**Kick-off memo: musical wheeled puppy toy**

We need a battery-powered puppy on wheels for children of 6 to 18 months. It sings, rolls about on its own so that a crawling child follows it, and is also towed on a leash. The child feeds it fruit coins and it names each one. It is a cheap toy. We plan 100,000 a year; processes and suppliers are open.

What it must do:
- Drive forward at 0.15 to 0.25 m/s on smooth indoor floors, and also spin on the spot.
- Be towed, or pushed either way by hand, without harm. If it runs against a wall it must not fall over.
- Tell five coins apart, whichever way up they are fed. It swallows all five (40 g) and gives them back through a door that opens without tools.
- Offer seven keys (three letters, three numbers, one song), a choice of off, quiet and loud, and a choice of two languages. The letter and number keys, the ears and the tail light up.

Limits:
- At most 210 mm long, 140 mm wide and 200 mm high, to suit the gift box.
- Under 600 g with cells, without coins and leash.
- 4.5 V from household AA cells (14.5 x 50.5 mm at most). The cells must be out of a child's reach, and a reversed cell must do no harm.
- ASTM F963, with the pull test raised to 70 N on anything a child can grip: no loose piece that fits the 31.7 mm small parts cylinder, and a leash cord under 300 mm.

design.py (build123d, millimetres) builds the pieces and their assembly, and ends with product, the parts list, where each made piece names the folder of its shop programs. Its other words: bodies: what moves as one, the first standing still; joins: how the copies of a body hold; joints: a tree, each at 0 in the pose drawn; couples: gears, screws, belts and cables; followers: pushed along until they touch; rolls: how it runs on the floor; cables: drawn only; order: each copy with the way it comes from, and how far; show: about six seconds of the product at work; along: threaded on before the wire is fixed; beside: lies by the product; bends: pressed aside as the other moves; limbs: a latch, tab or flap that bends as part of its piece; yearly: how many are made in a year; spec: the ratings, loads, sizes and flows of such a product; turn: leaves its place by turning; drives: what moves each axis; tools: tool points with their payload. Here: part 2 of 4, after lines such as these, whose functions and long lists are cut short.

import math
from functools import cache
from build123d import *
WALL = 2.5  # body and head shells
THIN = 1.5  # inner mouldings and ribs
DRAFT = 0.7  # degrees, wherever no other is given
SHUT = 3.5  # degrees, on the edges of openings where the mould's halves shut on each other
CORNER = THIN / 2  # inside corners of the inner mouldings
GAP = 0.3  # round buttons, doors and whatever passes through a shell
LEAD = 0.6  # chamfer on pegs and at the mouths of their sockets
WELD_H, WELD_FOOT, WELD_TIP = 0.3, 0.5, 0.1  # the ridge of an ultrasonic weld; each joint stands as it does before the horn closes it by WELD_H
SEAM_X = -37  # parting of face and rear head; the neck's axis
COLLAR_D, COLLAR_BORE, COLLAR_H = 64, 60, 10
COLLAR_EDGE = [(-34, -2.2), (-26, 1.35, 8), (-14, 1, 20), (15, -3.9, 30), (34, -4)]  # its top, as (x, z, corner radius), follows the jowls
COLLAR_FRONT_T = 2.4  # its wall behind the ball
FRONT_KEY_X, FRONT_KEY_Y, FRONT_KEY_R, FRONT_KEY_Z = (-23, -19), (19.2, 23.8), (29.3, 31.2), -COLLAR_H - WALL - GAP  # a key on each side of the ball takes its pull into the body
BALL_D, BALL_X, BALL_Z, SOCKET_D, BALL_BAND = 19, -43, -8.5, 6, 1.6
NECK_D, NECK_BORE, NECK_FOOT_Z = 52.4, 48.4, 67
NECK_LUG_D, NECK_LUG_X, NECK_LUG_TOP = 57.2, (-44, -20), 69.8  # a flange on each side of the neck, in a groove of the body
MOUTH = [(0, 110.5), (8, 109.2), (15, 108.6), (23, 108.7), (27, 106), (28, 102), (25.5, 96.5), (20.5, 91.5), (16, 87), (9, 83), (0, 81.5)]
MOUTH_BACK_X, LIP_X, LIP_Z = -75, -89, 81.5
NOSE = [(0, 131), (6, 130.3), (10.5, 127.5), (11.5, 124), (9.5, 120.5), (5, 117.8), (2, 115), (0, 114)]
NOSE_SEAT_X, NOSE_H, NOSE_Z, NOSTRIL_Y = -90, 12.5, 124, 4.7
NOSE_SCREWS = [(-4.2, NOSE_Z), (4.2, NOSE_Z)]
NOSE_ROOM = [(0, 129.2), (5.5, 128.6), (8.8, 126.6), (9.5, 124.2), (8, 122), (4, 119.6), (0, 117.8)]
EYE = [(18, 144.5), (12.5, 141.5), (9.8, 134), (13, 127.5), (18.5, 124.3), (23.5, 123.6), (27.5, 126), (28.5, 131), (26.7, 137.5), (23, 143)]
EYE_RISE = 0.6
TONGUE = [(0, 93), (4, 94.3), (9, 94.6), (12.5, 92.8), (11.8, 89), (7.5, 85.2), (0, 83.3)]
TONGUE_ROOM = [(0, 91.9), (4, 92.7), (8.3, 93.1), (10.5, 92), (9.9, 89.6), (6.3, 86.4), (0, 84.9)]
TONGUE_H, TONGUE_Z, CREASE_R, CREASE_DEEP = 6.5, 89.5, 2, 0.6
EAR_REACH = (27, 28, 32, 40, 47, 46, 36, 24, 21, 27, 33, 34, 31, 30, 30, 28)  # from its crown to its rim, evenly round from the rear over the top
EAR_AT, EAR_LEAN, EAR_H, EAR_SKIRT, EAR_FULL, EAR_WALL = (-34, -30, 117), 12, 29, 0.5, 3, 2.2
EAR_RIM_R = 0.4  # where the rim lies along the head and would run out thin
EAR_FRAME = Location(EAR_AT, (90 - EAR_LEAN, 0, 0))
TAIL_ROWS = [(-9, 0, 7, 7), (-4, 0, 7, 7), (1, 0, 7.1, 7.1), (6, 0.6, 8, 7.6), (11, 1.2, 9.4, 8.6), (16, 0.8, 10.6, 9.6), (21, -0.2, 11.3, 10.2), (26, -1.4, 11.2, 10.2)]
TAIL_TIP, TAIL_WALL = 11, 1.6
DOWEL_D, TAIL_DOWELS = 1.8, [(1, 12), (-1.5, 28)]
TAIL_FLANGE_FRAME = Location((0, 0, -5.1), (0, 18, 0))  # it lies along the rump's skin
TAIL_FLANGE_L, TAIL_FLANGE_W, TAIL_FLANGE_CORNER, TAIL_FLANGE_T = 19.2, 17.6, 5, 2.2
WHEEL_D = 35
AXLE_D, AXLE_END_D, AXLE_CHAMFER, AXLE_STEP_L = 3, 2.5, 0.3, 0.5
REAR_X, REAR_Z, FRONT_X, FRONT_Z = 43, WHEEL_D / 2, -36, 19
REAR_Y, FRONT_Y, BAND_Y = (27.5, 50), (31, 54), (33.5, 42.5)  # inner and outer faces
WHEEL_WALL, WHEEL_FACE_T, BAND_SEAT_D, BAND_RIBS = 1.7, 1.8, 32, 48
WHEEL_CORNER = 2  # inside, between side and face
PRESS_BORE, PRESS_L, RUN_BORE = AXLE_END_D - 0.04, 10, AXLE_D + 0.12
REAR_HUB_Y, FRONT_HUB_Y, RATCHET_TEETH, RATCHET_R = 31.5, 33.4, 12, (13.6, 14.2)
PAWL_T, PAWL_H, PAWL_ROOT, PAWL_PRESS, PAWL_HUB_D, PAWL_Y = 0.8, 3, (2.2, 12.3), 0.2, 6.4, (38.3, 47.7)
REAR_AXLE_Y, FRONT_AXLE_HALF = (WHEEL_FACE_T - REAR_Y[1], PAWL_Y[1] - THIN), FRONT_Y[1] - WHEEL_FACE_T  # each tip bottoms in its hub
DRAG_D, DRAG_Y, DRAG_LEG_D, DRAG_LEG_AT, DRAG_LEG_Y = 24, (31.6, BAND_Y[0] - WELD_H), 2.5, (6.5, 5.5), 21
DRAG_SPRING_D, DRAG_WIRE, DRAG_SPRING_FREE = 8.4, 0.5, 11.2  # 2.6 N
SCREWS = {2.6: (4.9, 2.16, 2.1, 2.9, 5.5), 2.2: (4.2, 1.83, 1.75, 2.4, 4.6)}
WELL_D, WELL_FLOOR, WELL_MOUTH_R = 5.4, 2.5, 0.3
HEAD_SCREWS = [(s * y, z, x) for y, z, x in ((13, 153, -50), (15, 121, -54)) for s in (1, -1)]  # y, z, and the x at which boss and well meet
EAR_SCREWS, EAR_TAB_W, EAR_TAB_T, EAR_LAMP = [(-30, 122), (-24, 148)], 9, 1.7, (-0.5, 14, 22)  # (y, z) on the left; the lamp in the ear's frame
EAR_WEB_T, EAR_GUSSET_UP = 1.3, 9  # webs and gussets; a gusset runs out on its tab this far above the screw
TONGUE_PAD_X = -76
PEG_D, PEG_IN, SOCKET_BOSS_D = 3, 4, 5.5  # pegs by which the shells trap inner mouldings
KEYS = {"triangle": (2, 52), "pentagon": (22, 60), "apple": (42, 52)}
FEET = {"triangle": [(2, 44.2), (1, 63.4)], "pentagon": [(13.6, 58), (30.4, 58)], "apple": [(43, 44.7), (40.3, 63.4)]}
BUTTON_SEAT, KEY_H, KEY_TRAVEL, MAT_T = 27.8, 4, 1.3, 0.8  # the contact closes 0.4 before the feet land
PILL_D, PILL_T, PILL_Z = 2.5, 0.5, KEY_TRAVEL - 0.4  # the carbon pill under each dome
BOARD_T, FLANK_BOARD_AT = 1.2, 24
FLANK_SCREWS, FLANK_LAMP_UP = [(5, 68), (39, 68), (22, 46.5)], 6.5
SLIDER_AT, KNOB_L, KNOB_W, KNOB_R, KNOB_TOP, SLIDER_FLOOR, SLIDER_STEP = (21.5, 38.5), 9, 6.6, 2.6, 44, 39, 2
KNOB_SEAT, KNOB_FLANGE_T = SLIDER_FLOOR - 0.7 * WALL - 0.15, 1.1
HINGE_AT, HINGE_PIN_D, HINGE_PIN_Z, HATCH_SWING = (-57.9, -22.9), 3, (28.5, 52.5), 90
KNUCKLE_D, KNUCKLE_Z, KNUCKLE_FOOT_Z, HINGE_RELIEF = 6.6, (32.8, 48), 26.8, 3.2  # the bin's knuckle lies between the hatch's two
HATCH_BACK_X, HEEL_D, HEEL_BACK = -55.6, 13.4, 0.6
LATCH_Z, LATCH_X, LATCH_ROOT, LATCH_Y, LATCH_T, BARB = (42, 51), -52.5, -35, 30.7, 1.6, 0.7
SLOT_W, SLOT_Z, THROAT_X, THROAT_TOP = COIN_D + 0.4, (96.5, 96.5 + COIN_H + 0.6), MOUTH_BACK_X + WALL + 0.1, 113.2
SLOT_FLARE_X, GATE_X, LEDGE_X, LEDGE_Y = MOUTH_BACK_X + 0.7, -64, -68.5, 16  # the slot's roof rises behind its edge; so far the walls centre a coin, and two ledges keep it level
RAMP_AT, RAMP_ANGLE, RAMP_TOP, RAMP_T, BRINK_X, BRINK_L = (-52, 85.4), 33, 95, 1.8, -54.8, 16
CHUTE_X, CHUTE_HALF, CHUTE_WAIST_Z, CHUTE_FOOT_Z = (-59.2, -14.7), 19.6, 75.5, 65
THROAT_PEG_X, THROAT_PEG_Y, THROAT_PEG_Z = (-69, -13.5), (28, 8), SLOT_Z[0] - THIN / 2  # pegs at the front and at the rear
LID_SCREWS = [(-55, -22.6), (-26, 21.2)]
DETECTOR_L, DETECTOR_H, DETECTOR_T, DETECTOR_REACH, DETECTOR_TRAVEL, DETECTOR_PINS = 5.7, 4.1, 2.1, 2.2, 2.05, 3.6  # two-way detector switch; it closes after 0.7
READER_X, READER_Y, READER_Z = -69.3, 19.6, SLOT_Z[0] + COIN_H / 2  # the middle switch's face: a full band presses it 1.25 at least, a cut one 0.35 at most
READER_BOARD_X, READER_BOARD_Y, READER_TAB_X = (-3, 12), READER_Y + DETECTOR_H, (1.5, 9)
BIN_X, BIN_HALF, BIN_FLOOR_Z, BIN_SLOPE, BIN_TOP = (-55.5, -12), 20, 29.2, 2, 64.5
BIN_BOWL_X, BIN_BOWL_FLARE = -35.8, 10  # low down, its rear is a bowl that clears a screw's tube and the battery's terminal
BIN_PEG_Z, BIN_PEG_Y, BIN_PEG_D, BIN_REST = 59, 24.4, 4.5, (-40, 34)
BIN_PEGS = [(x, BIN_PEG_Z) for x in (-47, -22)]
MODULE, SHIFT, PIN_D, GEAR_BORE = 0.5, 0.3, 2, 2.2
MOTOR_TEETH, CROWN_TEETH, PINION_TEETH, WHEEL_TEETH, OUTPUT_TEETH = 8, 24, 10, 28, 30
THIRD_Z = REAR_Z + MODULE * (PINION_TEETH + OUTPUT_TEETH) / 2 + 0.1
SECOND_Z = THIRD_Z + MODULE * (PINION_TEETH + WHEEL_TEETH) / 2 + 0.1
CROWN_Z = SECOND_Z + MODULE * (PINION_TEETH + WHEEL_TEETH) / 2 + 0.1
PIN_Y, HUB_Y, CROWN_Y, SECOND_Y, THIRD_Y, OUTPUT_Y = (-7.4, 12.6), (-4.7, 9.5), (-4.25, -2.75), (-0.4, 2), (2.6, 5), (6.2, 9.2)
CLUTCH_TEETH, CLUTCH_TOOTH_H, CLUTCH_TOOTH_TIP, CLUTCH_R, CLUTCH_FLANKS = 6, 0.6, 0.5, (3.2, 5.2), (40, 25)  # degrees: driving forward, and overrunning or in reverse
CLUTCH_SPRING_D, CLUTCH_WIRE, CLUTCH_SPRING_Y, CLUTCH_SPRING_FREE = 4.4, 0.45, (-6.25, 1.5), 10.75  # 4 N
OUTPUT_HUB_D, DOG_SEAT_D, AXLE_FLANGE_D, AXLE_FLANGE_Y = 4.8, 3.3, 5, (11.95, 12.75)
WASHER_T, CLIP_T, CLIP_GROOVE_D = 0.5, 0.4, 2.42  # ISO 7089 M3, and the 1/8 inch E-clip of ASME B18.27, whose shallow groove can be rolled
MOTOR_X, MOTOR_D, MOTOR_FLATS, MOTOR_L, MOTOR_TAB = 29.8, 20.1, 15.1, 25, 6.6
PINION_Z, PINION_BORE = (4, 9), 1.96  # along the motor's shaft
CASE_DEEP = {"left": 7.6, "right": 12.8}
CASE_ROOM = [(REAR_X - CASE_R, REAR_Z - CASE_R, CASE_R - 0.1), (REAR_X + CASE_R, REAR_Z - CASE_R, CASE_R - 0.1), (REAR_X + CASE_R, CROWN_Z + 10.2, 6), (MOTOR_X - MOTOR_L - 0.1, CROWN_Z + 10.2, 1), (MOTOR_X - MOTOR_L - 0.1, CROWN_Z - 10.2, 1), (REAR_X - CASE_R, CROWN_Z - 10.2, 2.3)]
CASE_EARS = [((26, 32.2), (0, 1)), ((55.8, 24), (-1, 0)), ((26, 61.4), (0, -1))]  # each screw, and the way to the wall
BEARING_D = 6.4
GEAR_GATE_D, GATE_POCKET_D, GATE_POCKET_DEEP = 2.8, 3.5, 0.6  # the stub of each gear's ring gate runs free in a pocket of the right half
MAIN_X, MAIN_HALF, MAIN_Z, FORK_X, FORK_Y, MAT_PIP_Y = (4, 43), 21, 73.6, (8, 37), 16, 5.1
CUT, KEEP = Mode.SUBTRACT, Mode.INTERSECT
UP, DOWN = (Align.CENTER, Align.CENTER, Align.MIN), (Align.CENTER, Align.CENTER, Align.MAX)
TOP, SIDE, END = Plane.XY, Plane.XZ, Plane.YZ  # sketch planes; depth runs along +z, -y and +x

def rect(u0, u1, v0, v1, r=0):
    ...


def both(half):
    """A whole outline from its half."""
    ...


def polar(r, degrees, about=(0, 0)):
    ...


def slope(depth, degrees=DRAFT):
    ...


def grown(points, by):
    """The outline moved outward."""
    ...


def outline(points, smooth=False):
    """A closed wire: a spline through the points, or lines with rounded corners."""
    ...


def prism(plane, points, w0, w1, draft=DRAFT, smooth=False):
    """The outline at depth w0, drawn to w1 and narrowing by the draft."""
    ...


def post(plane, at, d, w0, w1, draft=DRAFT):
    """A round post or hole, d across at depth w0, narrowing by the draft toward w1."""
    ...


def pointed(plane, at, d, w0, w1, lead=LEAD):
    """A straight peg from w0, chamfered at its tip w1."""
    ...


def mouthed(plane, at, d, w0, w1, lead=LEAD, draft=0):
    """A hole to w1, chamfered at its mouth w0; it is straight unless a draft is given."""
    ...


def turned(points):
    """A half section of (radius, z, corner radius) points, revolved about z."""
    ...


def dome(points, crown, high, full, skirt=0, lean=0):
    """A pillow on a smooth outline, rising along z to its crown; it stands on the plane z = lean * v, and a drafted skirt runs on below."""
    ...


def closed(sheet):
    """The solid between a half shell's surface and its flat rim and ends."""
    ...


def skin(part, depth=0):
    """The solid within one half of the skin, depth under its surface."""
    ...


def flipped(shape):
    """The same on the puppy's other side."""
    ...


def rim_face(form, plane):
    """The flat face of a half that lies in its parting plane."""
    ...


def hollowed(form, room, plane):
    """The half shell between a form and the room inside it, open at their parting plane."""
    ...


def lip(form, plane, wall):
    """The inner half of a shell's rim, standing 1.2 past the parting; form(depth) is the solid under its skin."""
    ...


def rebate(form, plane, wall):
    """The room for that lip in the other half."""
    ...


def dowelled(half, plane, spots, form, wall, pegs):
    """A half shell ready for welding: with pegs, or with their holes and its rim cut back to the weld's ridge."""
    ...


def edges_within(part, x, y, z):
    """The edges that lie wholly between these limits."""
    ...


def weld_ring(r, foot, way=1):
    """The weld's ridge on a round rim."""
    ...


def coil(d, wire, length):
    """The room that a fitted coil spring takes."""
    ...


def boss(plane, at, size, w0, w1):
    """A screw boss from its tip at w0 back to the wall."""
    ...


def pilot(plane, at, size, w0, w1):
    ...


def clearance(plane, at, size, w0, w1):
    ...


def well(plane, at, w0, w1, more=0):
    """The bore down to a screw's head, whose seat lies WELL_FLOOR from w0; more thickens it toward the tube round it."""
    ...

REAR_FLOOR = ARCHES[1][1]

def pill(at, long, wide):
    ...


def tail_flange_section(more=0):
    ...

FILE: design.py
def make_slider_knob():
    """About its middle, with z the distance from the body's middle plane."""
    seat, fork = KNOB_SEAT, FLANK_BOARD_AT + 4.65
    with BuildPart() as knob:
        add(prism(TOP, rect(-KNOB_L / 2, KNOB_L / 2, -KNOB_W / 2, KNOB_W / 2, KNOB_R), seat, KNOB_TOP, 1))
        fillet(knob.edges().group_by(Axis.Z)[-1], 1.4)
        with Locations(*[Location((x, 0, KNOB_TOP + 0.15), (90, 0, 0)) for x in (-1.1, 1.1)]):
            Cylinder(0.65, KNOB_W + 1, mode=CUT)  # grip
        add(prism(TOP, pill((0, 0), KNOB_L + 4 * SLIDER_STEP + 2 * GAP, KNOB_W + 2), seat, seat - KNOB_FLANGE_T, 0))  # flange
        add(prism(TOP, rect(-2.5, 2.5, -3.2, 3.2), seat - 1, fork))  # fork over the switch's lever
        add(prism(TOP, rect(-1.1, 1.1, -1.9, 1.9), fork, fork + 3.95, 0.5), mode=CUT)
        add(prism(TOP, rect(-0.7, 0.7, -1.7, 1.7), fork, KNOB_TOP - 2, 0.6), mode=CUT)  # cored out
    return knob.part


def key_mat(sheet, keys):
    """A silicone sheet whose domes spring the buttons back."""
    outer = turned([(0, 0), (4.2, 0), (4.2, MAT_T), (2.4, 2.7), (2.3, KEY_H), (0, KEY_H)])
    pill, floor = PILL_D / 2, PILL_Z + PILL_T
    inner = turned([(0, 0), (3.6, 0), (3.5, MAT_T - 0.1), (2.1, 2.2), (1.65, 2.2), (1.6, floor - 0.3), (pill, floor - 0.3), (pill, floor), (0, floor)])
    with BuildPart() as mat:
        extrude(sheet, MAT_T, dir=(0, 0, 1))
        with Locations(*keys):
            add(outer)
            add(inner, mode=CUT)
    return mat.part


MAT_KEYS = [(x - KEYS["pentagon"][0], z) for x, z in KEYS.values()]


def make_flank_mat():
    """About the middle key's x, so that it serves both flanks."""
    x0 = KEYS["pentagon"][0]
    with BuildSketch() as sheet:
        add(Face(outline(both([(0, 70.8), (20, 70.8, 2), (26.5, 63, 2), (26.5, 42.2, 2), (0, 42.2)]))))
        with Locations(*[(x - x0, z) for x, z in FLANK_SCREWS]):
            Circle(SCREWS[2.2][4] / 2 + 0.1, mode=CUT)
        with Locations(*[(x, z + FLANK_LAMP_UP) for x, z in MAT_KEYS]):
            RectangleRounded(4.4, 2.8, 0.6, mode=CUT)  # windows for the lamps
        with Locations(*[(s * (x - x0), z) for feet in FEET.values() for x, z in feet for s in (1, -1)]):
            Circle(1.3, mode=CUT)
    return key_mat(sheet.sketch, MAT_KEYS)


def make_back_mat():
    with BuildSketch() as sheet:
        Circle(MAT_PIP_Y + 1.1)
    with BuildPart() as mat:
        add(key_mat(sheet.sketch, [(0, 0)]))
        add([post(TOP, (0, y), 1.8, 0, -2, 0) for y in (-MAT_PIP_Y, MAT_PIP_Y)])  # pips pulled through the board
    return mat.part


@cache
def tail_form(depth):
    """The left half of the tail, depth under its surface."""
    z, x, long, wide = TAIL_ROWS[-1]
    rows = [(w + (w < -8) * 2 * depth, shift, a - depth, b - depth) for w, shift, a, b in TAIL_ROWS]
    for degrees in (20, 38, 54, 68, 79, 87):
        c, s = polar(1, degrees)
        rows.append((z + (TAIL_TIP - depth) * s, x - s, (long - depth) * c, (wide - depth) * c))
    arcs = [[Vector(shift + a * c, -b * s * (1 - 0.03 * (1 - s)), w) for c, s in (polar(1, 15 * k) for k in range(13))] for w, shift, a, b in rows]
    for p in arcs[0]:
        p.Z += slope(p.Y, 1)
    return closed(Face.make_surface_from_array_of_points(arcs, tol=0.03, min_deg=3))


def tail_lamp_seat():
    """The LED's flange is shut in between the halves"""
    foot = TAIL_ROWS[0][0]
    section = [(0, foot - 1), (1.65, foot - 1), (1.65, foot + 1), (2, foot + 1), (2, foot + 2.1), (1.6, foot + 2.1), (1.6, foot + 4), (0, foot + 4)]
    return turned(section)


def tail_half(side):
    long, wide, corner = TAIL_FLANGE_L / 2 + 1, TAIL_FLANGE_W / 2, TAIL_FLANGE_CORNER + 1
    plan = both([(long, 0), (long, corner - wide), (long - corner, -wide)])
    flange = prism(SIDE, tail_flange_section(), 0, wide, 0.5) & prism(TOP, plan, -5, 1, 0) & prism(END, [(0, 1), (1.6 - wide, 1), (-wide - 0.5, -TAIL_FLANGE_T / 2), (1.6 - wide, -TAIL_FLANGE_T - 1), (0, -TAIL_FLANGE_T - 1)], -long, long, 0)
    with BuildPart() as shell:
        add(hollowed(tail_form(0), tail_form(TAIL_WALL), SIDE))
        add(TAIL_FLANGE_FRAME * flange - tail_form(TAIL_WALL / 2))
    with BuildPart() as half:
        add(dowelled(shell.part, SIDE, TAIL_DOWELS, tail_form, TAIL_WALL, side == "left"))
        add(Pos(0, -WELD_H * (side == "right")) * tail_lamp_seat(), mode=CUT)  # it is round once the weld has closed
    return half.part


def make_tail_left():
    return tail_half("left")


def make_tail_right():
    with BuildPart() as half:
        add(flipped(tail_half("right")))
    return half.part


# ---------------------------------------------------------------- Head

FACE_RIM, NAPE_RIM = (Plane((SEAM_X, 0, 0), x_dir=(0, way, 0), z_dir=(way, 0, 0)) for way in (-1, 1))
JAW_RUN = (MOUTH_BACK_X - LIP_X) / (SLOT_Z[0] - LIP_Z)  # the mouth's floor, x for each mm of height
JAW = Plane((LIP_X - JAW_RUN * LIP_Z, 0, 0), x_dir=(0, -1, 0), z_dir=(-1, 0, 0))


def mouth_pocket(depth):
    lip_x = LIP_X + depth * math.hypot(1, JAW_RUN)
    floor = [(lip_x + JAW_RUN * (z - LIP_Z), z) for z in (70, 120)]
    return prism(END, grown(both(MOUTH), depth), MOUTH_BACK_X + depth, -106, -1, True) & prism(SIDE, [*floor, (-110, 120), (-110, 70)], -40, 40, 0)


def coin_slot(x0, x1, more=0):
    return prism(END, grown(rect(-SLOT_W / 2, SLOT_W / 2, *SLOT_Z), more), x0, x1, -DRAFT)


@cache
def head_form(part, depth):
    """Face or nape with its half of the neck as one solid, depth under its surface."""
    with BuildPart() as form:
        add(skin(part, depth))
        add(post(TOP, (SEAM_X, 0), NECK_D - (NECK_D - NECK_BORE) * depth / WALL, 60, 97, 0) & prism(END, rect(-40, 40, NECK_FOOT_Z - 3 + depth / 2, 96), SEAM_X, SEAM_X + (30 if part == "nape" else -30)))
        fillet(form.faces().filter_by(GeomType.CYLINDER)[0].edges().sort_by(Axis.Z)[-1], WALL / 2 + depth)  # the neck's root, under the collar
        if part == "face":
            add(mouth_pocket(depth), mode=CUT)
            add(prism(END, grown(both(NOSE), 0.15 + 0.7 * depth), NOSE_SEAT_X + depth, -106, -1, True), mode=CUT)
    return form.part


def ear_tab_plane(at):
    """The v of a tab in the ear's frame, and the w of its screw."""
    spot = (EAR_FRAME.inverse() * Pos(SEAM_X, *at)).position
    return spot.Y, spot.Z


def neck_lugs(part):
    """This half's share of the flanges, chamfered toward the body's grooves"""
    r, bore = NECK_LUG_D / 2, NECK_D / 2 - 0.5
    ring = Pos(SEAM_X, 0) * turned([(bore, NECK_FOOT_Z + 0.5 - (r - bore)), (r, NECK_FOOT_Z + 0.5), (r, NECK_LUG_TOP - 0.7), (r - 1.5, NECK_LUG_TOP + 0.8), (bore, NECK_LUG_TOP + 0.8)])
    return ring & prism(END, rect(-40, 40, 60, NECK_LUG_TOP), SEAM_X, NECK_LUG_X[part == "nape"])


def head_notches(part):
    """Openings at the parting, which the core forms: under the neck's foot, then for the ears' tabs and the lamps' leads."""
    way = 1 if part == "nape" else -1
    foot = prism(END, rect(-30, 30, NECK_FOOT_Z - 5, NECK_FOOT_Z), SEAM_X - 2 * way, SEAM_X + 30 * way)
    u = SEAM_X - EAR_AT[0]
    end = u - EAR_TAB_T - 0.5 if part == "face" else u + 0.5
    tools = [EAR_FRAME * prism(END, rect(v - EAR_TAB_W / 2 - 0.4, v + EAR_TAB_W / 2 + 0.4, w + 4, w + 18), end, u - 2 * way, -SHUT) for v, w in map(ear_tab_plane, EAR_SCREWS)]
    if part == "nape":
        tools += [EAR_FRAME * prism(END, rect(EAR_LAMP[1] - 2, EAR_LAMP[1] + 2, 4, 20), u + 4, u - 2, -SHUT)]
    return [foot, *tools, *map(flipped, tools)]


def make_head_front():
    form = lambda depth: head_form("face", depth)
    sockets = [(s * THROAT_PEG_Y[0], THROAT_PEG_Z) for s in (1, -1)]
    with BuildPart() as room:
        add(form(WALL))
        add([post(END, at, SOCKET_BOSS_D, THROAT_PEG_X[0] - 0.1, -90, -0.5) for at in sockets], mode=CUT)
        add(post(END, (0, TONGUE_Z - 1), 7, TONGUE_PAD_X, -86, -0.5), mode=CUT)
        add([boss(END, (y, z), 2.6, meet, -100) for y, z, meet in HEAD_SCREWS], mode=CUT)
    with BuildPart() as outside:
        add(form(0))
        for side in (1, -1):
            add(skin("face", -EYE_RISE) & prism(END, [(side * y, z) for y, z in EYE], -70, -95, 1, True))
    with BuildPart() as face:
        add(hollowed(outside.part, room.part, FACE_RIM))
        add(lip(form, FACE_RIM, WALL))
        add(neck_lugs("face"))
        add(head_notches("face"), mode=CUT)
        add(coin_slot(THROAT_X + 0.1, MOUTH_BACK_X - 3), mode=CUT)
        add(prism(SIDE, [(SLOT_FLARE_X, SLOT_Z[1]), (SLOT_FLARE_X + 3, SLOT_Z[1] + 2.2), (SLOT_FLARE_X + 3, SLOT_Z[1] - 1)], -SLOT_W / 2 + 0.05, SLOT_W / 2 - 0.05, 0), mode=CUT)  # so that a tipping coin can't wedge
        add([mouthed(END, at, PEG_D + 0.1, THROAT_PEG_X[0], THROAT_PEG_X[0] - PEG_IN - 0.4) for at in sockets], mode=CUT)
        add([pilot(END, (y, z), 2.6, meet, meet - 20) for y, z, meet in HEAD_SCREWS], mode=CUT)
        add([*[clearance(END, at, 2.2, NOSE_SEAT_X - 1, NOSE_SEAT_X + 3) for at in NOSE_SCREWS], clearance(END, (0, TONGUE_Z - 1), 2.2, TONGUE_PAD_X, -80)], mode=CUT)
        add([post(END, at, SCREWS[2.2][0] + 0.4, NOSE_SEAT_X + WALL, -75, -1) for at in NOSE_SCREWS], mode=CUT)  # room for the screws' heads
        add(post(END, (0, TONGUE_Z - 1), SCREWS[2.2][4] + 0.2, TONGUE_PAD_X - 1.7, -88, -0.5), mode=CUT)  # takes the tongue's boss
    return face.part


def make_head_back():
    """The rear half of the head"""
    form = lambda depth: head_form("nape", depth)
    sockets, ears = [(s * THROAT_PEG_Y[1], THROAT_PEG_Z) for s in (1, -1)], [(s * y, z) for y, z in EAR_SCREWS for s in (1, -1)]
    with BuildPart() as room:
        add(form(WALL))
        add([post(END, at, SOCKET_BOSS_D, THROAT_PEG_X[1] + 0.1, 10, -0.5) for at in sockets], mode=CUT)
        add([boss(END, at, 2.6, SEAM_X - 1, 10) for at in ears], mode=CUT)
        add([prism(END, rect(y, math.copysign(50, y), z - EAR_WEB_T / 2, z + EAR_WEB_T / 2), SEAM_X + 2, 10, -0.55) for y, z in ears], mode=CUT)  # webs tie the ears' bosses to the wall
        add([well(END, (y, z), meet, 12, 1.3) for y, z, meet in HEAD_SCREWS], mode=CUT)
    with BuildPart() as nape:
        add(hollowed(form(0), room.part, NAPE_RIM))
        add(neck_lugs("nape"))
        add(rebate(form, NAPE_RIM, WALL), mode=CUT)
        add([well(END, (y, z), meet, SEAM_X + 1, 1.3) for y, z, meet in HEAD_SCREWS])
        add(head_notches("nape"), mode=CUT)
        add([mouthed(END, at, PEG_D + 0.1, THROAT_PEG_X[1], THROAT_PEG_X[1] + PEG_IN + 0.4) for at in sockets], mode=CUT)
        add([pilot(END, at, 2.6, SEAM_X, SEAM_X + 12) for at in ears], mode=CUT)
        add([well(END, (y, z), meet, 15) for y, z, meet in HEAD_SCREWS], mode=CUT)
        add([clearance(END, (y, z), 2.6, meet - 1, meet + 3) for y, z, meet in HEAD_SCREWS], mode=CUT)
    return nape.part


@cache
def ear_form(depth):
    return dome([polar(r - depth, 360 * k / len(EAR_REACH)) for k, r in enumerate(EAR_REACH)], (0, 0), EAR_H - depth, EAR_FULL, 6 + depth)


def ear_gusset(u, v, foot):
    """Braces a tab's root fore and aft, at 45 degrees."""
    reach = EAR_H - foot
    web = prism(TOP, rect(u - reach, u + reach, v - EAR_WEB_T / 2, v + EAR_WEB_T / 2), EAR_H, foot, 0.55)
    return web & prism(SIDE, [(u, foot), (u + reach, EAR_H), (u - reach, EAR_H)], -v - EAR_WEB_T, -v + EAR_WEB_T, 0)

def make_ear_left():
    """In the ear's own frame. Its rim follows the nape, and runs straight ahead of the seam so that the face slides in under it."""
    head, u = skin("nape", -0.2), SEAM_X - EAR_AT[0]
    tabs = list(map(ear_tab_plane, EAR_SCREWS))
    with BuildPart() as hollow:
        add(ear_form(EAR_WALL))
        add(post(TOP, EAR_LAMP[:2], 5.4, EAR_LAMP[2], EAR_H, -0.5), mode=CUT)  # holds the lamp
        add([ear_gusset(u - EAR_TAB_T / 2, v, w + EAR_GUSSET_UP) for v, w in tabs], mode=CUT)
    with BuildPart() as ear:
        add(ear_form(0))
        add(hollow.part, mode=CUT)
        split(bisect_by=TOP.offset(-EAR_SKIRT))
        add(EAR_FRAME.inverse() * head, mode=CUT)
        add(EAR_FRAME.inverse() * Solid.extrude(rim_face(head, NAPE_RIM), (-40, 0, 0)), mode=CUT)
        fillet(ear.faces().sort_by(SortBy.AREA)[-1].edges().filter_by(lambda edge: 0 < (edge @ 0.5).Z < EAR_H * 2 / 3), EAR_RIM_R)
        for v, w in tabs:  # screwed to the nape
            add(prism(TOP, rect(u - EAR_TAB_T, u - 0.08, v - EAR_TAB_W / 2, v + EAR_TAB_W / 2), w - 4, EAR_H, -0.6) & ear_form(EAR_WALL / 2).fuse(post(TOP, (u, v), 14, -30, 0, 0)))
        add([clearance(END, at, 2.6, u - 3, u + 1) for at in tabs], mode=CUT)
        add(post(TOP, EAR_LAMP[:2], 3.1, EAR_LAMP[2], EAR_LAMP[2] + 4.5, 0), mode=CUT)
    return ear.part


def make_ear_right():
    with BuildPart() as ear:
        add(flipped(make_ear_left()))
    return ear.part


def make_nose():
    """With z forward from its seat, and y the height."""
    with BuildPart() as nose:
        add(dome(both(NOSE), (0, NOSE_Z), NOSE_H, 3.5))
        add(dome(both(NOSE_ROOM), (0, NOSE_Z), NOSE_H - 2, 3.5, 1) - [boss(TOP, at, 2.2, -2, NOSE_H) for at in NOSE_SCREWS], mode=CUT)
        add([pilot(TOP, at, 2.2, 0, NOSE_H - 3.5) for at in NOSE_SCREWS], mode=CUT)
        with Locations(*[(y, NOSE_Z - 0.4, NOSE_H - 0.2) for y in (-NOSTRIL_Y, NOSTRIL_Y)]):
            Sphere(1, mode=CUT)
    return nose.part


def tongue_crease():
    """A soft groove from the notch at its root over its middle, running out toward the tip."""
    reach = lambda z: (TONGUE[0][1] if z > TONGUE_Z else TONGUE[-1][1]) - TONGUE_Z
    ridge = lambda z: Vector(0, z, TONGUE_H * (1 - ((z - TONGUE_Z) / reach(z)) ** 2.6) ** (1 / 2.6) - JAW_RUN * z)
    out = lambda z: Vector(1, 0, 0).cross(ridge(z + 0.1) - ridge(z - 0.1)).normalized()
    path = Edge.make_three_point_arc(*[ridge(TONGUE_Z + up) + out(TONGUE_Z + up) * (CREASE_R - deep) for up, deep in ((2.8, -0.1), (0.5, CREASE_DEEP), (-3.2, -0.1))])
    return Solid.sweep(Face(Wire.make_circle(CREASE_R, Plane(path @ 0, z_dir=path % 0))), path)


def make_tongue():
    """With z forward and y the height; it lies on the sloping floor of the mouth."""
    at, foot = (0, TONGUE_Z - 1), JAW.origin.X - TONGUE_PAD_X + 1.7
    with BuildPart() as tongue:
        add(dome(both(TONGUE), (0, TONGUE_Z), TONGUE_H, 2.6, 0, -JAW_RUN))
        add(dome(both(TONGUE_ROOM), (0, TONGUE_Z), TONGUE_H - 2.2, 2.6, 1, -JAW_RUN), mode=CUT)
        add(boss(TOP, at, 2.2, foot, foot + 11) & dome(both(TONGUE), (0, TONGUE_Z), TONGUE_H - 1, 2.6, 9, -JAW_RUN))
        add([tongue_crease(), pilot(TOP, at, 2.2, foot, foot + 7.5)], mode=CUT)
    return tongue.part


def make_collar():
    """In its own frame, with the rear half of the ball."""
    r, bore, ball = COLLAR_D / 2, COLLAR_BORE / 2, Pos(BALL_X, 0, BALL_Z)
    foot, waist, (key_in, key_out), lean = (bore + slope(COLLAR_H + BALL_Z), -COLLAR_H), r - COLLAR_FRONT_T, FRONT_KEY_R, slope(BALL_Z - FRONT_KEY_Z)
    band = turned([foot, (r - 1, -COLLAR_H), (r - 1, 3), (waist + 0.1, -3), (waist, BALL_Z)])
    key = turned([(key_in + lean, FRONT_KEY_Z), (key_out - lean, FRONT_KEY_Z), (key_out, BALL_Z), (key_in, BALL_Z)]) & prism(TOP, rect(*FRONT_KEY_X, *FRONT_KEY_Y), BALL_Z, FRONT_KEY_Z)
    with BuildPart() as collar:
        add(turned([foot, (r, -COLLAR_H, 0.5), (r, BALL_Z), (r - 0.15, 3), (bore + 0.2, 3), (bore, BALL_Z)]))
        add(band & prism(TOP, rect(-r, FRONT_KEY_X[1] - 1, -r, r), -2 * COLLAR_H, COLLAR_H))  # thicker from key to key
        add(prism(SIDE, [*COLLAR_EDGE, (r + 2, 5), (-r - 2, 5)], -r - 1, r + 1, 0), mode=CUT)
        add([key, flipped(key)])  # front keys; they also centre it on the neck
        add(prism(TOP, rect(bore + 0.05, r - 0.3, -2.5, 2.5), -COLLAR_H + 0.5, -COLLAR_H - 1.8, 0))  # rear key
        add(prism(TOP, rect(BALL_X + 7, -bore - 0.8, -4, 4), -COLLAR_H + 0.01, -5, 2))
        add(ball * Solid.make_sphere(BALL_D / 2, END, 0, 90))
        add(ball * Solid.make_sphere(BALL_D / 2 - 1.8, END, 0, 90), mode=CUT)
    return collar.part


def make_ball_cap():
    """The front half of the ball, with the leash's socket on z."""
    r, band = BALL_D / 2, WELD_H + BALL_BAND
    with BuildPart() as cap:
        Sphere(r, arc_size1=0, align=UP)
        split(bisect_by=TOP.offset(WELD_H))
        add(turned([(r - 2.8, -1), (r - 2.15, -1), (r - 1.9, -0.6), (r - 1.9, WELD_H), (r + 0.3, WELD_H), (r + 0.3, band, 0.3), (r - 2.8, band)]))  # spigot and band
        add(weld_ring(r - 0.9, WELD_H, -1))
        add(turned([(0, -2), (r - 2.75, -2), (r - 2.9, 3), (4.4, r - 2.5), (SOCKET_D / 2, r - 2.5), (SOCKET_D / 2, r - 1), (SOCKET_D / 2 + 0.8, r), (0, r)]), mode=CUT)
    return cap.part


def ramp_z(x):
    return RAMP_AT[1] - (x - RAMP_AT[0]) * math.tan(math.radians(RAMP_ANGLE))


def under_ramp(down, floor):
    """All that lies more than down under the ramp, or under the floor where the ramp has run out."""
    x_at = lambda z: RAMP_AT[0] + (RAMP_AT[1] - z) / math.tan(math.radians(RAMP_ANGLE))
    return prism(SIDE, [(-90, RAMP_TOP - down), (x_at(RAMP_TOP), RAMP_TOP - down), (x_at(floor + down), floor), (0, floor), (0, 50), (-90, 50)], -40, 40, 0)


def chute_plan(more, front=None):
    """An oblong, or a trough that runs straight to its front."""
    half, rear = CHUTE_HALF + more, CHUTE_X[1] + more
    nose = (CHUTE_X[0] - more, half - 0.3) if front is None else (front, 0)
    return [(nose[0], -half, nose[1]), (rear, -half, half - 0.3), (rear, half, half - 0.3), (nose[0], half, nose[1])]


def throat_room(more=0):
    """The trough over the ramp, open to the top."""
    return prism(TOP, chute_plan(more, THROAT_X - 2), CHUTE_WAIST_Z, THROAT_TOP + 1, -DRAFT) - under_ramp(RAMP_T, CHUTE_WAIST_Z)


def reader_slot(z0, z1):
    return prism(TOP, rect(READER_X + READER_TAB_X[0] - 0.1, READER_X + READER_TAB_X[1] + 0.1, READER_BOARD_Y - 0.05, READER_BOARD_Y + BOARD_T + 0.05), z0, z1, 0)


def make_throat():
    """Floor and walls of the coin's way behind the mouth, with the chute down the neck"""
    floor, under, (front, rear), wall = SLOT_Z[0], SLOT_Z[0] - THIN, THROAT_PEG_X, THIN + 0.25
    ear = [(THROAT_X, CHUTE_HALF + 0.5), (THROAT_X, THROAT_PEG_Y[0] - 3.2), (front, THROAT_PEG_Y[0] - 3.2), (front, THROAT_PEG_Y[0] + 2, 0.5), (front + 7, THROAT_PEG_Y[0] + 2, 2), (-52, 26, 2), (-47, CHUTE_HALF + 0.5)]
    with BuildPart() as drop:  # where a coin falls, behind the brink
        with BuildSketch(TOP.offset(CHUTE_WAIST_Z)), Locations((BRINK_X + BRINK_L, 0)):
            Ellipse(BRINK_L, CHUTE_HALF - 0.05)
        extrude(amount=floor - CHUTE_WAIST_Z)
    with BuildPart() as trough:  # the ramp's sides curve up into the walls
        add(prism(TOP, rect(THROAT_X - 1, SEAM_X, -CHUTE_HALF - 0.3, CHUTE_HALF + 0.3), CHUTE_FOOT_Z, THROAT_TOP, 0) - under_ramp(0, CHUTE_FOOT_Z))
        fillet(trough.edges().filter_by(lambda edge: abs((edge % 0).X) > 0.5 and (edge @ 0).Z < floor), CORNER + 0.25)
    with BuildPart() as ramp:
        add(prism(TOP, rect(THROAT_X, BRINK_X + BRINK_L - 3, -CHUTE_HALF - 0.7, CHUTE_HALF + 0.7), CHUTE_FOOT_Z, floor, 0) & under_ramp(-THIN, CHUTE_FOOT_Z))
        add(trough.part, mode=CUT)
        add(under_ramp(RAMP_T, CHUTE_FOOT_Z), mode=CUT)
        add(drop.part, mode=CUT)
    with BuildPart() as round_chute:  # the room under the ramp, outside the chute and inside it
        add(under_ramp(RAMP_T, 55) - prism(TOP, chute_plan(wall), THROAT_PEG_Z, CHUTE_FOOT_Z - 15))
        fillet(round_chute.faces().sort_by_distance((GATE_X, 0, ramp_z(GATE_X) - RAMP_T))[0].inner_wires()[0].edges(), CORNER)
        add(prism(TOP, rect(SEAM_X - 2, 0, -40, 40), 50, floor, 0), mode=CUT)
    with BuildPart() as in_chute:
        add(prism(TOP, chute_plan(0), CHUTE_WAIST_Z, floor) & under_ramp(RAMP_T, CHUTE_WAIST_Z))
        fillet(in_chute.edges().sort_by(Axis.Z)[-1], CORNER)
        add(drop.part & under_ramp(RAMP_T, CHUTE_WAIST_Z))
    with BuildPart() as throat:
        add([prism(TOP, chute_plan(wall, THROAT_X - 1), THROAT_PEG_Z, end) for end in (THROAT_TOP, CHUTE_FOOT_Z)])
        add(round_chute.part, mode=CUT)
        add([boss(TOP, spot, 2.2, THROAT_TOP, under) for spot in LID_SCREWS])
        for s in (1, -1):
            add(prism(TOP, [(x, s * y, *r) for x, y, *r in ear], under, floor, 0))
            add(pointed(END, (s * THROAT_PEG_Y[0], THROAT_PEG_Z), PEG_D, front + 4, front - PEG_IN))
            add([post(END, (s * THROAT_PEG_Y[1], THROAT_PEG_Z), PEG_D + 1, rear - 5, rear, 0), pointed(END, (s * THROAT_PEG_Y[1], THROAT_PEG_Z), PEG_D, rear, rear + PEG_IN)])
        add([throat_room(), prism(TOP, chute_plan(0), CHUTE_WAIST_Z, CHUTE_FOOT_Z - 1, -DRAFT), in_chute.part], mode=CUT)
        add(ramp.part)
        for s in (1, -1):
            add(prism(TOP, rect(THROAT_X - 1, GATE_X, s * (SLOT_W / 2 - 0.03), s * (CHUTE_HALF + 0.9)), ramp_z(GATE_X) - 0.5, THROAT_TOP, 0.5) - under_ramp(RAMP_T, CHUTE_FOOT_Z))
            add(prism(TOP, rect(THROAT_X - 1, LEDGE_X, s * LEDGE_Y, s * CHUTE_HALF), RAMP_TOP - 0.5, floor, 0))
        add(prism(TOP, rect(THROAT_X - 3, THROAT_X, 3 - THROAT_PEG_Y[0], THROAT_PEG_Y[0] - 3), THROAT_PEG_Z, THROAT_TOP + 1, -DRAFT), mode=CUT)
        add(prism(TOP, rect(THROAT_X - 3, THROAT_X, 3 - THROAT_PEG_Y[0], THROAT_PEG_Y[0] - 3), THROAT_PEG_Z, 90, -DRAFT), mode=CUT)
        add(prism(TOP, rect(THROAT_X - 1, READER_X + DETECTOR_L / 2 + 0.2, LEDGE_Y, READER_BOARD_Y), floor, THROAT_TOP + 1, -0.5), mode=CUT)  # the switches reach in here
        add([reader_slot(under, floor), *[pilot(TOP, spot, 2.2, THROAT_TOP, floor) for spot in LID_SCREWS]], mode=CUT)
        add(Pos(SEAM_X, 0) * turned([(NECK_BORE / 2 - 0.25, 70), (32, 70), (32, 87), (NECK_BORE / 2 - 0.25, 83.9)]), mode=CUT)  # clears the top of the neck
        for s, z in ((s, z) for s in (1, -1) for z in (under, floor)):  # the roots of the two ears, which carry it
            fillet(edges_within(throat, (THROAT_X - 1, -47), sorted(s * (CHUTE_HALF + wall + by) for by in (-0.1, 0.1)), (z - 0.1, z + 0.1)), CORNER)
    return throat.part


def make_throat_lid():
    """Keeps coins in their way, and holds the top of the reader board"""
    top, front, rear, (left, right) = THROAT_TOP + THIN, THROAT_X + 0.2, CHUTE_X[1] + THIN, LID_SCREWS
    half = CHUTE_HALF + THIN
    plan = [(front, left[1] - 3, 2), (left[0] + 3, left[1] - 3, 2), (left[0] + 8, -half, 2), (rear, -half, half - 1), (rear, 9, 12), (right[0] + 3, right[1] + 3, 3), (right[0] - 3, right[1] + 3, 2), (right[0] - 6, half, 2), (-50, half, 2), (-56, READER_BOARD_Y + 3, 2), (front, READER_BOARD_Y + 3, 2)]
    with BuildPart() as lid:
        add(prism(TOP, plan, THROAT_TOP, top, 0))
        add([reader_slot(THROAT_TOP, top), *[clearance(TOP, spot, 2.2, THROAT_TOP, top) for spot in LID_SCREWS]], mode=CUT)
    return lid.part


def bin_plan(more, front):
    half, rear = BIN_HALF + more, BIN_X[1] + more
    return [(front, -half), (rear, -half, 6 + more), (rear, half, 6 + more), (front, half)]


def bin_space(more, front, top):
    """The room in the bin, grown by more, above its floor."""
    floor = [(x, BIN_FLOOR_Z - more + (x - BIN_X[0]) * math.tan(math.radians(BIN_SLOPE))) for x in (-70, 0)]
    bowl = post(TOP, (BIN_BOWL_X, 0), 2 * (BIN_HALF + 1.1 * more + 0.3 - slope(3, BIN_BOWL_FLARE)), BIN_FLOOR_Z - 3, top, -BIN_BOWL_FLARE) + prism(TOP, rect(-70, BIN_BOWL_X, -30, 30), 20, top, 0)
    with BuildPart() as space:
        add(prism(TOP, bin_plan(more, front), 26, top, -0.55) & prism(SIDE, [*floor, (0, 80), (-70, 80)], -30, 30, 0) & bowl)
        fillet(space.faces().sort_by(Axis.Z)[0].edges().sort_by(Axis.X)[1:], CORNER + more)
    return space.part


def bin_notches():
    """The hatch's knuckles and its edge swing in here, over and under the bin's knuckle."""
    plan = rect(BIN_X[0] - 8, HINGE_AT[0] + HEEL_D / 2 + 0.4, -BIN_HALF - 9, 0.3 - BIN_HALF)
    return [prism(TOP, plan, KNUCKLE_Z[1], BIN_TOP + 1, -SHUT), prism(TOP, plan, KNUCKLE_Z[0], 20, -SHUT)]


def bin_front(z):
    """The x of its open front, which leans for the mould's shut-off."""
    return BIN_X[0] - slope(BIN_PEG_Z - 26, 0.55) + slope(BIN_PEG_Z - z, SHUT)


def ahead_of_bin():
    return prism(SIDE, [(-70, 20), (bin_front(20), 20), (bin_front(BIN_PEG_Z), BIN_PEG_Z), (-70, BIN_PEG_Z)], -30, 30, 0)


def over_latch():
    """The top of the web slopes down to the leaf."""
    foot = LATCH_Y - 1.2
    web = prism(TOP, rect(LATCH_ROOT - 2, LATCH_ROOT + 4, BIN_HALF, LATCH_Y), LATCH_Z[1], BIN_TOP, -SHUT) & prism(END, [(BIN_HALF + 2.5, BIN_PEG_Z), (foot, LATCH_Z[1]), (foot, BIN_PEG_Z)], -50, -20, 0)
    return prism(TOP, rect(LATCH_X - 4, LATCH_ROOT + 5, foot, LATCH_Y + 4), LATCH_Z[1], BIN_TOP, -SHUT) + web


def latch_leaf():
    """Stands on a web of the bin. Its bump snaps in ahead of the hatch's barb, and lets go at about 5 N."""
    x, inner, outer = LATCH_X, LATCH_Y, LATCH_Y + LATCH_T
    plan = [(LATCH_ROOT + 1, inner), (LATCH_ROOT + 1, outer), (x - 2.3, outer), (x - 2.3, inner - GAP), (x - 1.5, inner - GAP - BARB), (x - 0.9, inner - GAP - BARB), (x + 0.1, inner)]
    return prism(TOP, plan, *LATCH_Z[::-1], 0.5)


def make_bin():
    """Collects the coins behind the hatch and keeps them from gears and wires."""
    x, stop, inside = HINGE_AT[0], HINGE_AT[1] - HEEL_BACK, -BIN_HALF - 0.6
    with BuildPart() as tray:
        add(bin_space(THIN, BIN_X[0] - 2, BIN_PEG_Z) - ahead_of_bin())
        add(prism(TOP, bin_plan(THIN + slope(BIN_PEG_Z - 26, 0.55), bin_front(BIN_PEG_Z)), BIN_PEG_Z, BIN_TOP))
        for at, s in ((at, s) for at in BIN_PEGS for s in (1, -1)):
            add([post(SIDE, at, BIN_PEG_D + 2.1, s * BIN_HALF, s * (BIN_PEG_Y - 0.05), 0), pointed(SIDE, at, BIN_PEG_D, s * BIN_HALF, s * (BIN_PEG_Y + PEG_IN))])
        add(prism(TOP, [(x, inside), (x, stop - 0.1), (BIN_PEGS[0][0] - 2, stop - 0.1), (BIN_PEGS[0][0] + 6, inside)], BIN_PEG_Z, KNUCKLE_Z[0], 0.55))  # the wall thickens toward the hinge
        add([prism(TOP, rect(LATCH_ROOT, LATCH_ROOT + 2.4, BIN_HALF, LATCH_Y + LATCH_T + 0.1), BIN_PEG_Z, LATCH_Z[0], 0.55), latch_leaf()])
        add([bin_space(0, BIN_X[0] - 8, BIN_TOP + 1), *bin_notches(), over_latch()], mode=CUT)
        add(post(TOP, HINGE_AT, KNUCKLE_D, *KNUCKLE_Z[::-1], 0.55))
        add(mouthed(TOP, HINGE_AT, HINGE_PIN_D - 0.04, *KNUCKLE_Z[::-1], 0.3), mode=CUT)
        add([post(TOP, HINGE_AT, HINGE_PIN_D - 0.04, z + s * HINGE_RELIEF, z, -0.55) for z, s in zip(KNUCKLE_Z, (1, -1))], mode=CUT)  # the bore grips in its middle, and is drafted toward both ends
        fillet(edges_within(tray, (LATCH_ROOT - 0.1, LATCH_ROOT + 0.3), (LATCH_Y - 0.1, LATCH_Y + 0.2), (LATCH_Z[0] - 1, LATCH_Z[1] + 1)), CORNER)  # the root of the leaf
    return tray.part


# ---------------------------------------------------------------- Drive: whatever turns is built about z, with z its distance from the middle plane

def gear_face(teeth, shift):
    """Involute teeth of 20 degrees, one of them on +x, thinned by 0.04."""
    pitch, angle = MODULE * teeth / 2, math.radians(20)
    base, root, tip = pitch * math.cos(angle), pitch + MODULE * (shift - 1.25), pitch + MODULE * (shift + (0.9 if teeth < 17 else 1))
    involute = lambda a: math.tan(a) - a
    half = lambda r: math.degrees((MODULE * (math.pi / 2 + 2 * shift * math.tan(angle)) - 0.04) / (2 * pitch) + involute(angle) - involute(math.acos(min(base / r, 1))))
    radii, edges = (base, base + 0.45 * (tip - base), tip), []
    for k in range(teeth):
        at = 360 * k / teeth
        up, down = [polar(r, at - half(r)) for r in radii], [polar(r, at + half(r)) for r in radii[::-1]]
        foot, heel, following = polar(root, at - half(base)), polar(root, at + half(base)), polar(root, at + 360 / teeth - half(base))
        edges += [Edge.make_line(foot, up[0]), Edge.make_three_point_arc(*up), Edge.make_line(up[2], down[0]), Edge.make_three_point_arc(*down), Edge.make_line(down[2], heel), Edge.make_line(heel, following)]
    return Face(Wire(edges))


def toothed(teeth, shift, z0, z1):
    return Solid.extrude(Pos(0, 0, z0) * gear_face(teeth, shift), (0, 0, z1 - z0))


def ridge(inner, outer, z_root, z_tip):
    """A radial face tooth on +x; inner and outer are (radius, half width at the root, at the tip)."""
    return Solid.make_loft([END.offset(r) * outline([(-root, z_root), (root, z_root), (tip, z_tip), (-tip, z_tip)]) for r, root, tip in (inner, outer)], ruled=True)


def cluster(wheel, wheel_z, pinion_z):
    """A wheel with its pinion and a hub that spans the case"""
    with BuildPart() as gear:
        add([wheel, toothed(PINION_TEETH, SHIFT, *pinion_z)])
        add([post(TOP, (0, 0), 4, sum(wheel_z) / 2, HUB_Y[0], 0.6), post(TOP, (0, 0), 4, pinion_z[1], HUB_Y[1], 0.6)])
        add([post(TOP, (0, 0), GEAR_BORE, end, sum(HUB_Y) / 2, 0.55) for end in HUB_Y], mode=CUT)
    return gear.part


def make_crown_gear():
    with BuildPart() as crown:
        add(post(TOP, (0, 0), 14.6, CROWN_Y[1], CROWN_Y[0], 0))
        with PolarLocations(0, CROWN_TEETH):
            add(ridge((5.8, 0.48, 0.18), (7.1, 0.72, 0.09), CROWN_Y[1], CROWN_Y[1] + 1.1))
        add(post(TOP, (0, 0), 6.4, CROWN_Y[1], SECOND_Y[0] - 0.3))
    return cluster(crown.part, CROWN_Y, (SECOND_Y[0] - 0.3, SECOND_Y[1] + 0.3))


def make_second_gear():
    return cluster(toothed(WHEEL_TEETH, -SHIFT, *SECOND_Y), SECOND_Y, (SECOND_Y[1], THIRD_Y[1] + 0.4))


def make_third_gear():
    return cluster(toothed(WHEEL_TEETH, -SHIFT, *THIRD_Y), THIRD_Y, (THIRD_Y[1], OUTPUT_Y[1] + 0.2))


def clutch_tooth(play=0):
    """On +x, pointing into the output gear. Its steep flank drives forward and slips at up to 37 mN m, by estimate before the puppy rears at a wall; its ramp slips at about 17, which spins the puppy and lets it be towed."""
    steep, ramp = (CLUTCH_TOOTH_H / slope(1, flank) for flank in CLUTCH_FLANKS)
    lead, face = (steep + CLUTCH_TOOTH_TIP + ramp) / 2, OUTPUT_Y[1]
    section = [(-lead - play, face), (lead + play, face), (lead - steep + play / 2, face - CLUTCH_TOOTH_H - play), (ramp - lead, face - CLUTCH_TOOTH_H - play)]
    return prism(END, section, CLUTCH_R[0] - 3 * play, CLUTCH_R[1] + 3 * play, 0)


def make_output_gear():
    """Free on the axle."""
    with BuildPart() as gear:
        add([toothed(OUTPUT_TEETH, -SHIFT, *OUTPUT_Y), post(TOP, (0, 0), OUTPUT_HUB_D + 0.1, OUTPUT_Y[0], CLUTCH_SPRING_Y[1], 0.6)])
        with PolarLocations(0, CLUTCH_TEETH):
            add(clutch_tooth(0.06), mode=CUT)
        add(mouthed(TOP, (0, 0), RUN_BORE, OUTPUT_Y[1], CLUTCH_SPRING_Y[1], 0.3), mode=CUT)
    return gear.part


def make_clutch_dog():
    """Slides freely along the axle, and is pressed on its raised, knurled seat up to the flange."""
    with BuildPart() as dog:
        add(post(TOP, (0, 0), 2 * CLUTCH_R[1] + 0.6, OUTPUT_Y[1], AXLE_FLANGE_Y[0], 0))
        with PolarLocations(0, CLUTCH_TEETH):
            add(clutch_tooth())
        add(mouthed(TOP, (0, 0), DOG_SEAT_D - 0.04, AXLE_FLANGE_Y[0], OUTPUT_Y[1], 0.3), mode=CUT)
    return dog.part


def make_clutch_spring():
    """The axle centres it, clear of the third gear."""
    return coil(CLUTCH_SPRING_D, CLUTCH_WIRE, CLUTCH_SPRING_Y[1] - CLUTCH_SPRING_Y[0])


def make_motor_pinion():
    """Pressed on until it is flush with the end of the motor's shaft"""
    with BuildPart() as pinion:
        add(toothed(MOTOR_TEETH, SHIFT, *PINION_Z))
        add(mouthed(TOP, (0, 0), PINION_BORE, *PINION_Z, 0.2), mode=CUT)
    return pinion.part


def axle_section(tips, steps, *middle):
    """Half section of an axle. Its knurled ends are thinner than the wire, so that they pass every running bore untouched."""
    r, end = AXLE_D / 2, AXLE_END_D / 2
    left, right = ([(0, tip), (end - AXLE_CHAMFER, tip), (end, tip - s * AXLE_CHAMFER), (end, step + s * AXLE_STEP_L), (r, step)] for s, tip, step in zip((-1, 1), tips, steps))
    return [*left, *middle, *right[::-1]]


def rear_axle_section():
    """With the dog's seat and flange."""
    r, seat, flange, start = AXLE_D / 2, DOG_SEAT_D / 2, AXLE_FLANGE_D / 2, OUTPUT_Y[1] + 0.1
    return axle_section(REAR_AXLE_Y, (-REAR_HUB_Y, PAWL_Y[0]), (r, start), (seat, start + 0.3), (seat, AXLE_FLANGE_Y[0]), *[(flange, y) for y in AXLE_FLANGE_Y], (r, AXLE_FLANGE_Y[1]))


def front_axle_section():
    return axle_section((-FRONT_AXLE_HALF, FRONT_AXLE_HALF), (-FRONT_HUB_Y, FRONT_HUB_Y))


CLIP_Y = CLUTCH_SPRING_Y[0] - WASHER_T - CLIP_T
CLIP_GROOVE_Y = (CLIP_Y, CLIP_Y + CLIP_T + 0.05)


def make_rear_axle():
    with BuildPart() as rod:
        add(turned(rear_axle_section()))
        add(turned(rect(CLIP_GROOVE_D / 2, AXLE_D, *CLIP_GROOVE_Y)), mode=CUT)
    return rod.part


def make_front_axle():
    with BuildPart() as rod:
        add(turned(front_axle_section()))
    return rod.part


def case_room(side, more=0):
    return prism(SIDE, grown(CASE_ROOM, more), 0, CASE_DEEP[side] + more)


def case_window():
    """Open to the motor's terminals."""
    return prism(SIDE, rect(MOTOR_X - MOTOR_L - 3, MOTOR_X - MOTOR_L + 1, CROWN_Z - 8, CROWN_Z + 8), 4, -1, -SHUT)

def case_half(side):
    """Built on the left. Its tube carries the axle out to the wheel arch, and a peg there keeps it from turning. The crown's thrust holds it on the left boss."""
    deep, right, centre = CASE_DEEP[side], side == "right", (REAR_X, REAR_Z)
    hub, pins = HUB_Y[1] + 0.25 if right else 0.05 - HUB_Y[0], [(REAR_X, z) for z in (THIRD_Z, SECOND_Z, CROWN_Z)]
    with BuildPart() as room:
        add(case_room(side))
        add([post(SIDE, at, GATE_POCKET_D + 1.5 if right else 4.4, hub, deep, -0.5) for at in pins], mode=CUT)
        add(prism(SIDE, rect(MOTOR_X + 0.12, MOTOR_X + 1.4, CROWN_Z - 12, CROWN_Z + 12), 0, deep, -0.5), mode=CUT)  # the motor's seat
        if right:
            add([prism(SIDE, rect(MOTOR_X - back - 0.6, MOTOR_X - back + 0.6, CROWN_Z - 12, CROWN_Z + 12), CASE_DEEP["left"], deep, -0.5) for back in (5, 16)], mode=CUT)
        uprights = edges_within(room, (MOTOR_X - 18, MOTOR_X + 2), (-deep - 1, 1), (CROWN_Z - 11, CROWN_Z + 11)).filter_by(lambda edge: abs((edge % 0).Y) > 0.99)
        fillet(room.edges().group_by(Axis.Y)[0] + uprights, CORNER)
    with BuildPart() as half:
        add(case_room(side, THIN))
        fillet(half.faces().sort_by(Axis.Y)[0].edges(), CORNER + THIN)
        for (x, z), (dx, dz) in CASE_EARS:
            add(prism(SIDE, rect(x - 2.8 + min(dx, 0) * 4, x + 2.8, z - 2.8 + min(dz, 0) * 4, z + 2.8 + max(dz, 0) * 4, 2.6), 0, WELL_FLOOR if right else deep))
        add([post(SIDE, centre, BEARING_D, REAR_FLOOR - LEAD, deep, -0.5), post(SIDE, centre, BEARING_D, REAR_FLOOR - LEAD, REAR_FLOOR, 45)])
        add([post(SIDE, pins[0], PEG_D + 2.2, REAR_FLOOR - 0.8 * WALL - 0.1, deep, -0.5), pointed(SIDE, pins[0], PEG_D + 0.1, REAR_FLOOR - 3, REAR_FLOOR + 0.4)])
        add(room.part, mode=CUT)
        add([case_window(), post(END, (0, CROWN_Z), 6.2, MOTOR_X - 1, MOTOR_X + 2, 0)], mode=CUT)
        if right:
            add([post(SIDE, at, GATE_POCKET_D, hub, hub + GATE_POCKET_DEEP, 0) for at in pins], mode=CUT)
        add([mouthed(SIDE, at, PIN_D + 0.03, hub + GATE_POCKET_DEEP * right, PIN_Y[1] + 0.1 if right else -PIN_Y[0], 0.4) for at in pins], mode=CUT)
        add([post(SIDE, centre, 3.7, deep - 1, REAR_FLOOR - 7.5, 0.5), post(SIDE, centre, RUN_BORE, 0, REAR_FLOOR, 0)], mode=CUT)
        add([(clearance if right else pilot)(SIDE, at, 2.6, 0, WELL_FLOOR if right else deep) for at, _ in CASE_EARS], mode=CUT)
    return half.part


def make_gear_case_left():
    return case_half("left")


def make_gear_case_right():
    with BuildPart() as half:
        add(flipped(case_half("right")))
    return half.part


def wheel_drum(top, steps, hub, bore, grip=PRESS_L):
    """A drum with a crowned face, hollow from within; steps are the (radius, z) of its side, from the open end. Its bore is straight where it grips, and drafted from there."""
    r, inside, mouth, floor, hole = steps[-1][0], steps[0][0] - WHEEL_WALL, steps[0][1], top - WHEEL_FACE_T, bore / 2
    entry = hole + slope(floor - grip - hub)
    with BuildPart() as drum:
        with BuildSketch(SIDE):
            with BuildLine():
                Polyline((inside - 0.2, top - 2.8), (inside, mouth), *steps)
                TangentArc(steps[-1], (r - 2.3, top - 1), tangent=(0, 1))
                TangentArc((0, top), (r - 2.3, top - 1), tangent=(1, 0))
                Polyline((0, top), (0, floor), (hole, floor), (hole, floor - grip), (entry, hub + AXLE_STEP_L), (hole + 0.35, hub), (hole + 1.5, hub), (hole + 1.7, floor - 0.05))
                TangentArc((hole + 1.7, floor - 0.05), (inside - 0.2, top - 2.8), tangent=(1, -0.03))
            make_face()
            for corner, radius in (((inside - 0.2, top - 2.8), WHEEL_CORNER), ((hole + 1.7, floor - 0.05), CORNER)):
                fillet(vertices().sort_by_distance(corner)[0], radius)
        revolve(axis=Axis.Z)
    return drum.part


def rear_drum(hub, bore, grip=PRESS_L):
    seat, r = BAND_SEAT_D / 2, WHEEL_D / 2 - 0.5
    return wheel_drum(REAR_Y[1], [(seat - 0.05, BAND_Y[0]), (seat + 0.05, BAND_Y[1]), (r, BAND_Y[1]), (r - 0.08, REAR_Y[1] - 3.4)], hub, bore, grip)


def make_fixed_wheel():
    return rear_drum(REAR_HUB_Y, PRESS_BORE)


def make_ratchet_wheel():
    """Runs free on the pawl hub, which drives its inner teeth going forward. In reverse the drag plate holds it, so the puppy spins round it."""
    pitch = 360 / RATCHET_TEETH
    teeth = [p for k in range(RATCHET_TEETH) for p in (polar(RATCHET_R[1], k * pitch), polar(RATCHET_R[1], (k + 0.3) * pitch), polar(RATCHET_R[0], (k + 0.9) * pitch), polar(RATCHET_R[0], (k + 1) * pitch))]
    with BuildPart() as wheel:
        add(rear_drum(PAWL_Y[0] + PAWL_H + WELD_H + GAP, PAWL_HUB_D + 0.05, 1))
        add(post(TOP, (0, 0), BAND_SEAT_D - 2, BAND_Y[0] + 1.8, REAR_Y[1] - 2, 0) - prism(TOP, teeth, BAND_Y[0] + 1.8, REAR_Y[1] - 2, 0.5))
    return wheel.part


def make_pawl_hub():
    """Pressed on the axle until the tip bottoms."""
    (x, y), tip = PAWL_ROOT, RATCHET_R[1] + PAWL_PRESS - 0.05
    strut = [(tip, 0.1), (tip, 0.45), (x, y), (-0.2, y), (-x, 0), (x + 0.2, 0), (x, y - 1.4 * PAWL_T), (tip - PAWL_T, 0.1)]
    with BuildPart() as hub:
        add(post(TOP, (0, 0), PAWL_HUB_D, *PAWL_Y, 0.5))
        with PolarLocations(0, 2):
            add(prism(TOP, strut, PAWL_Y[0], PAWL_Y[0] + PAWL_H, 0))
        add([post(TOP, (0, 0), PRESS_BORE, PAWL_Y[0], REAR_AXLE_Y[1], 0), post(TOP, (0, 0), PRESS_BORE + 0.6, PAWL_Y[0], PAWL_Y[0] + AXLE_STEP_L, 31)], mode=CUT)
    return hub.part


def make_drag_plate():
    """Stands on two legs in the wheel arch and rubs on the ratchet cap with about 8 mN m, either way: the spin asks about 5, and any hand turns the wheel against it."""
    (back, face), r, hole, spigot = DRAG_Y, DRAG_D / 2, AXLE_D / 2 + 0.2, DRAG_SPRING_D / 2 - DRAG_WIRE - 0.15
    with BuildPart() as plate:
        add(turned([(hole + 0.4, back - 1.5), (spigot - 0.3, back - 1.5), (spigot, back - 1.2), (spigot, back), (r, back), (r, face), (r - 1.2, face), (r - 1.4, face - 0.4), (hole, face - 0.4), (hole, back - 1.1)]))
        for at in ((s * DRAG_LEG_AT[0], DRAG_LEG_AT[1]) for s in (1, -1)):
            add([post(TOP, at, DRAG_LEG_D, back, DRAG_LEG_Y + LEAD, 0.55), post(TOP, at, DRAG_LEG_D - 0.2, DRAG_LEG_Y + LEAD, DRAG_LEG_Y, 45)])
    return plate.part


def make_drag_spring():
    return coil(DRAG_SPRING_D, DRAG_WIRE, DRAG_Y[0] - REAR_FLOOR)


def wheel_cap(face, r, mouth, inside, hub, edge, dished=False):
    """Closes a drum's inner side; its spigot locates it for the weld. Dished, it leaves room for the drag plate."""
    hole, rim = RUN_BORE / 2, mouth - WELD_H
    front = [(hole, rim), (inside - 1.4, rim), (inside - 1.3, face)] if dished else [(hole, face)]
    back = [(hole + 1.5, rim + 1.5)] if dished else [(inside - 1.1, rim + 1.5), (inside - 1.2, face + 1.6), (hole + 1.5, face + 1.6)]
    with BuildPart() as cap:
        add(turned([*front, (r - 0.1, face, edge), (r, rim), (inside - 0.05, rim), (inside - 0.07, rim + 1.2), (inside - 0.35, rim + 1.5), *back, (hole + 1.4, hub), (hole, hub)]))
        add(weld_ring(inside + WHEEL_WALL / 2, rim))
    return cap.part


def rear_cap(hub, dished):
    return wheel_cap(REAR_Y[0], WHEEL_D / 2 - 0.9, BAND_Y[0], BAND_SEAT_D / 2 - 0.05 - WHEEL_WALL, hub, 1.2, dished)


def make_rear_cap():
    return rear_cap(REAR_HUB_Y - WELD_H - 0.2, False)
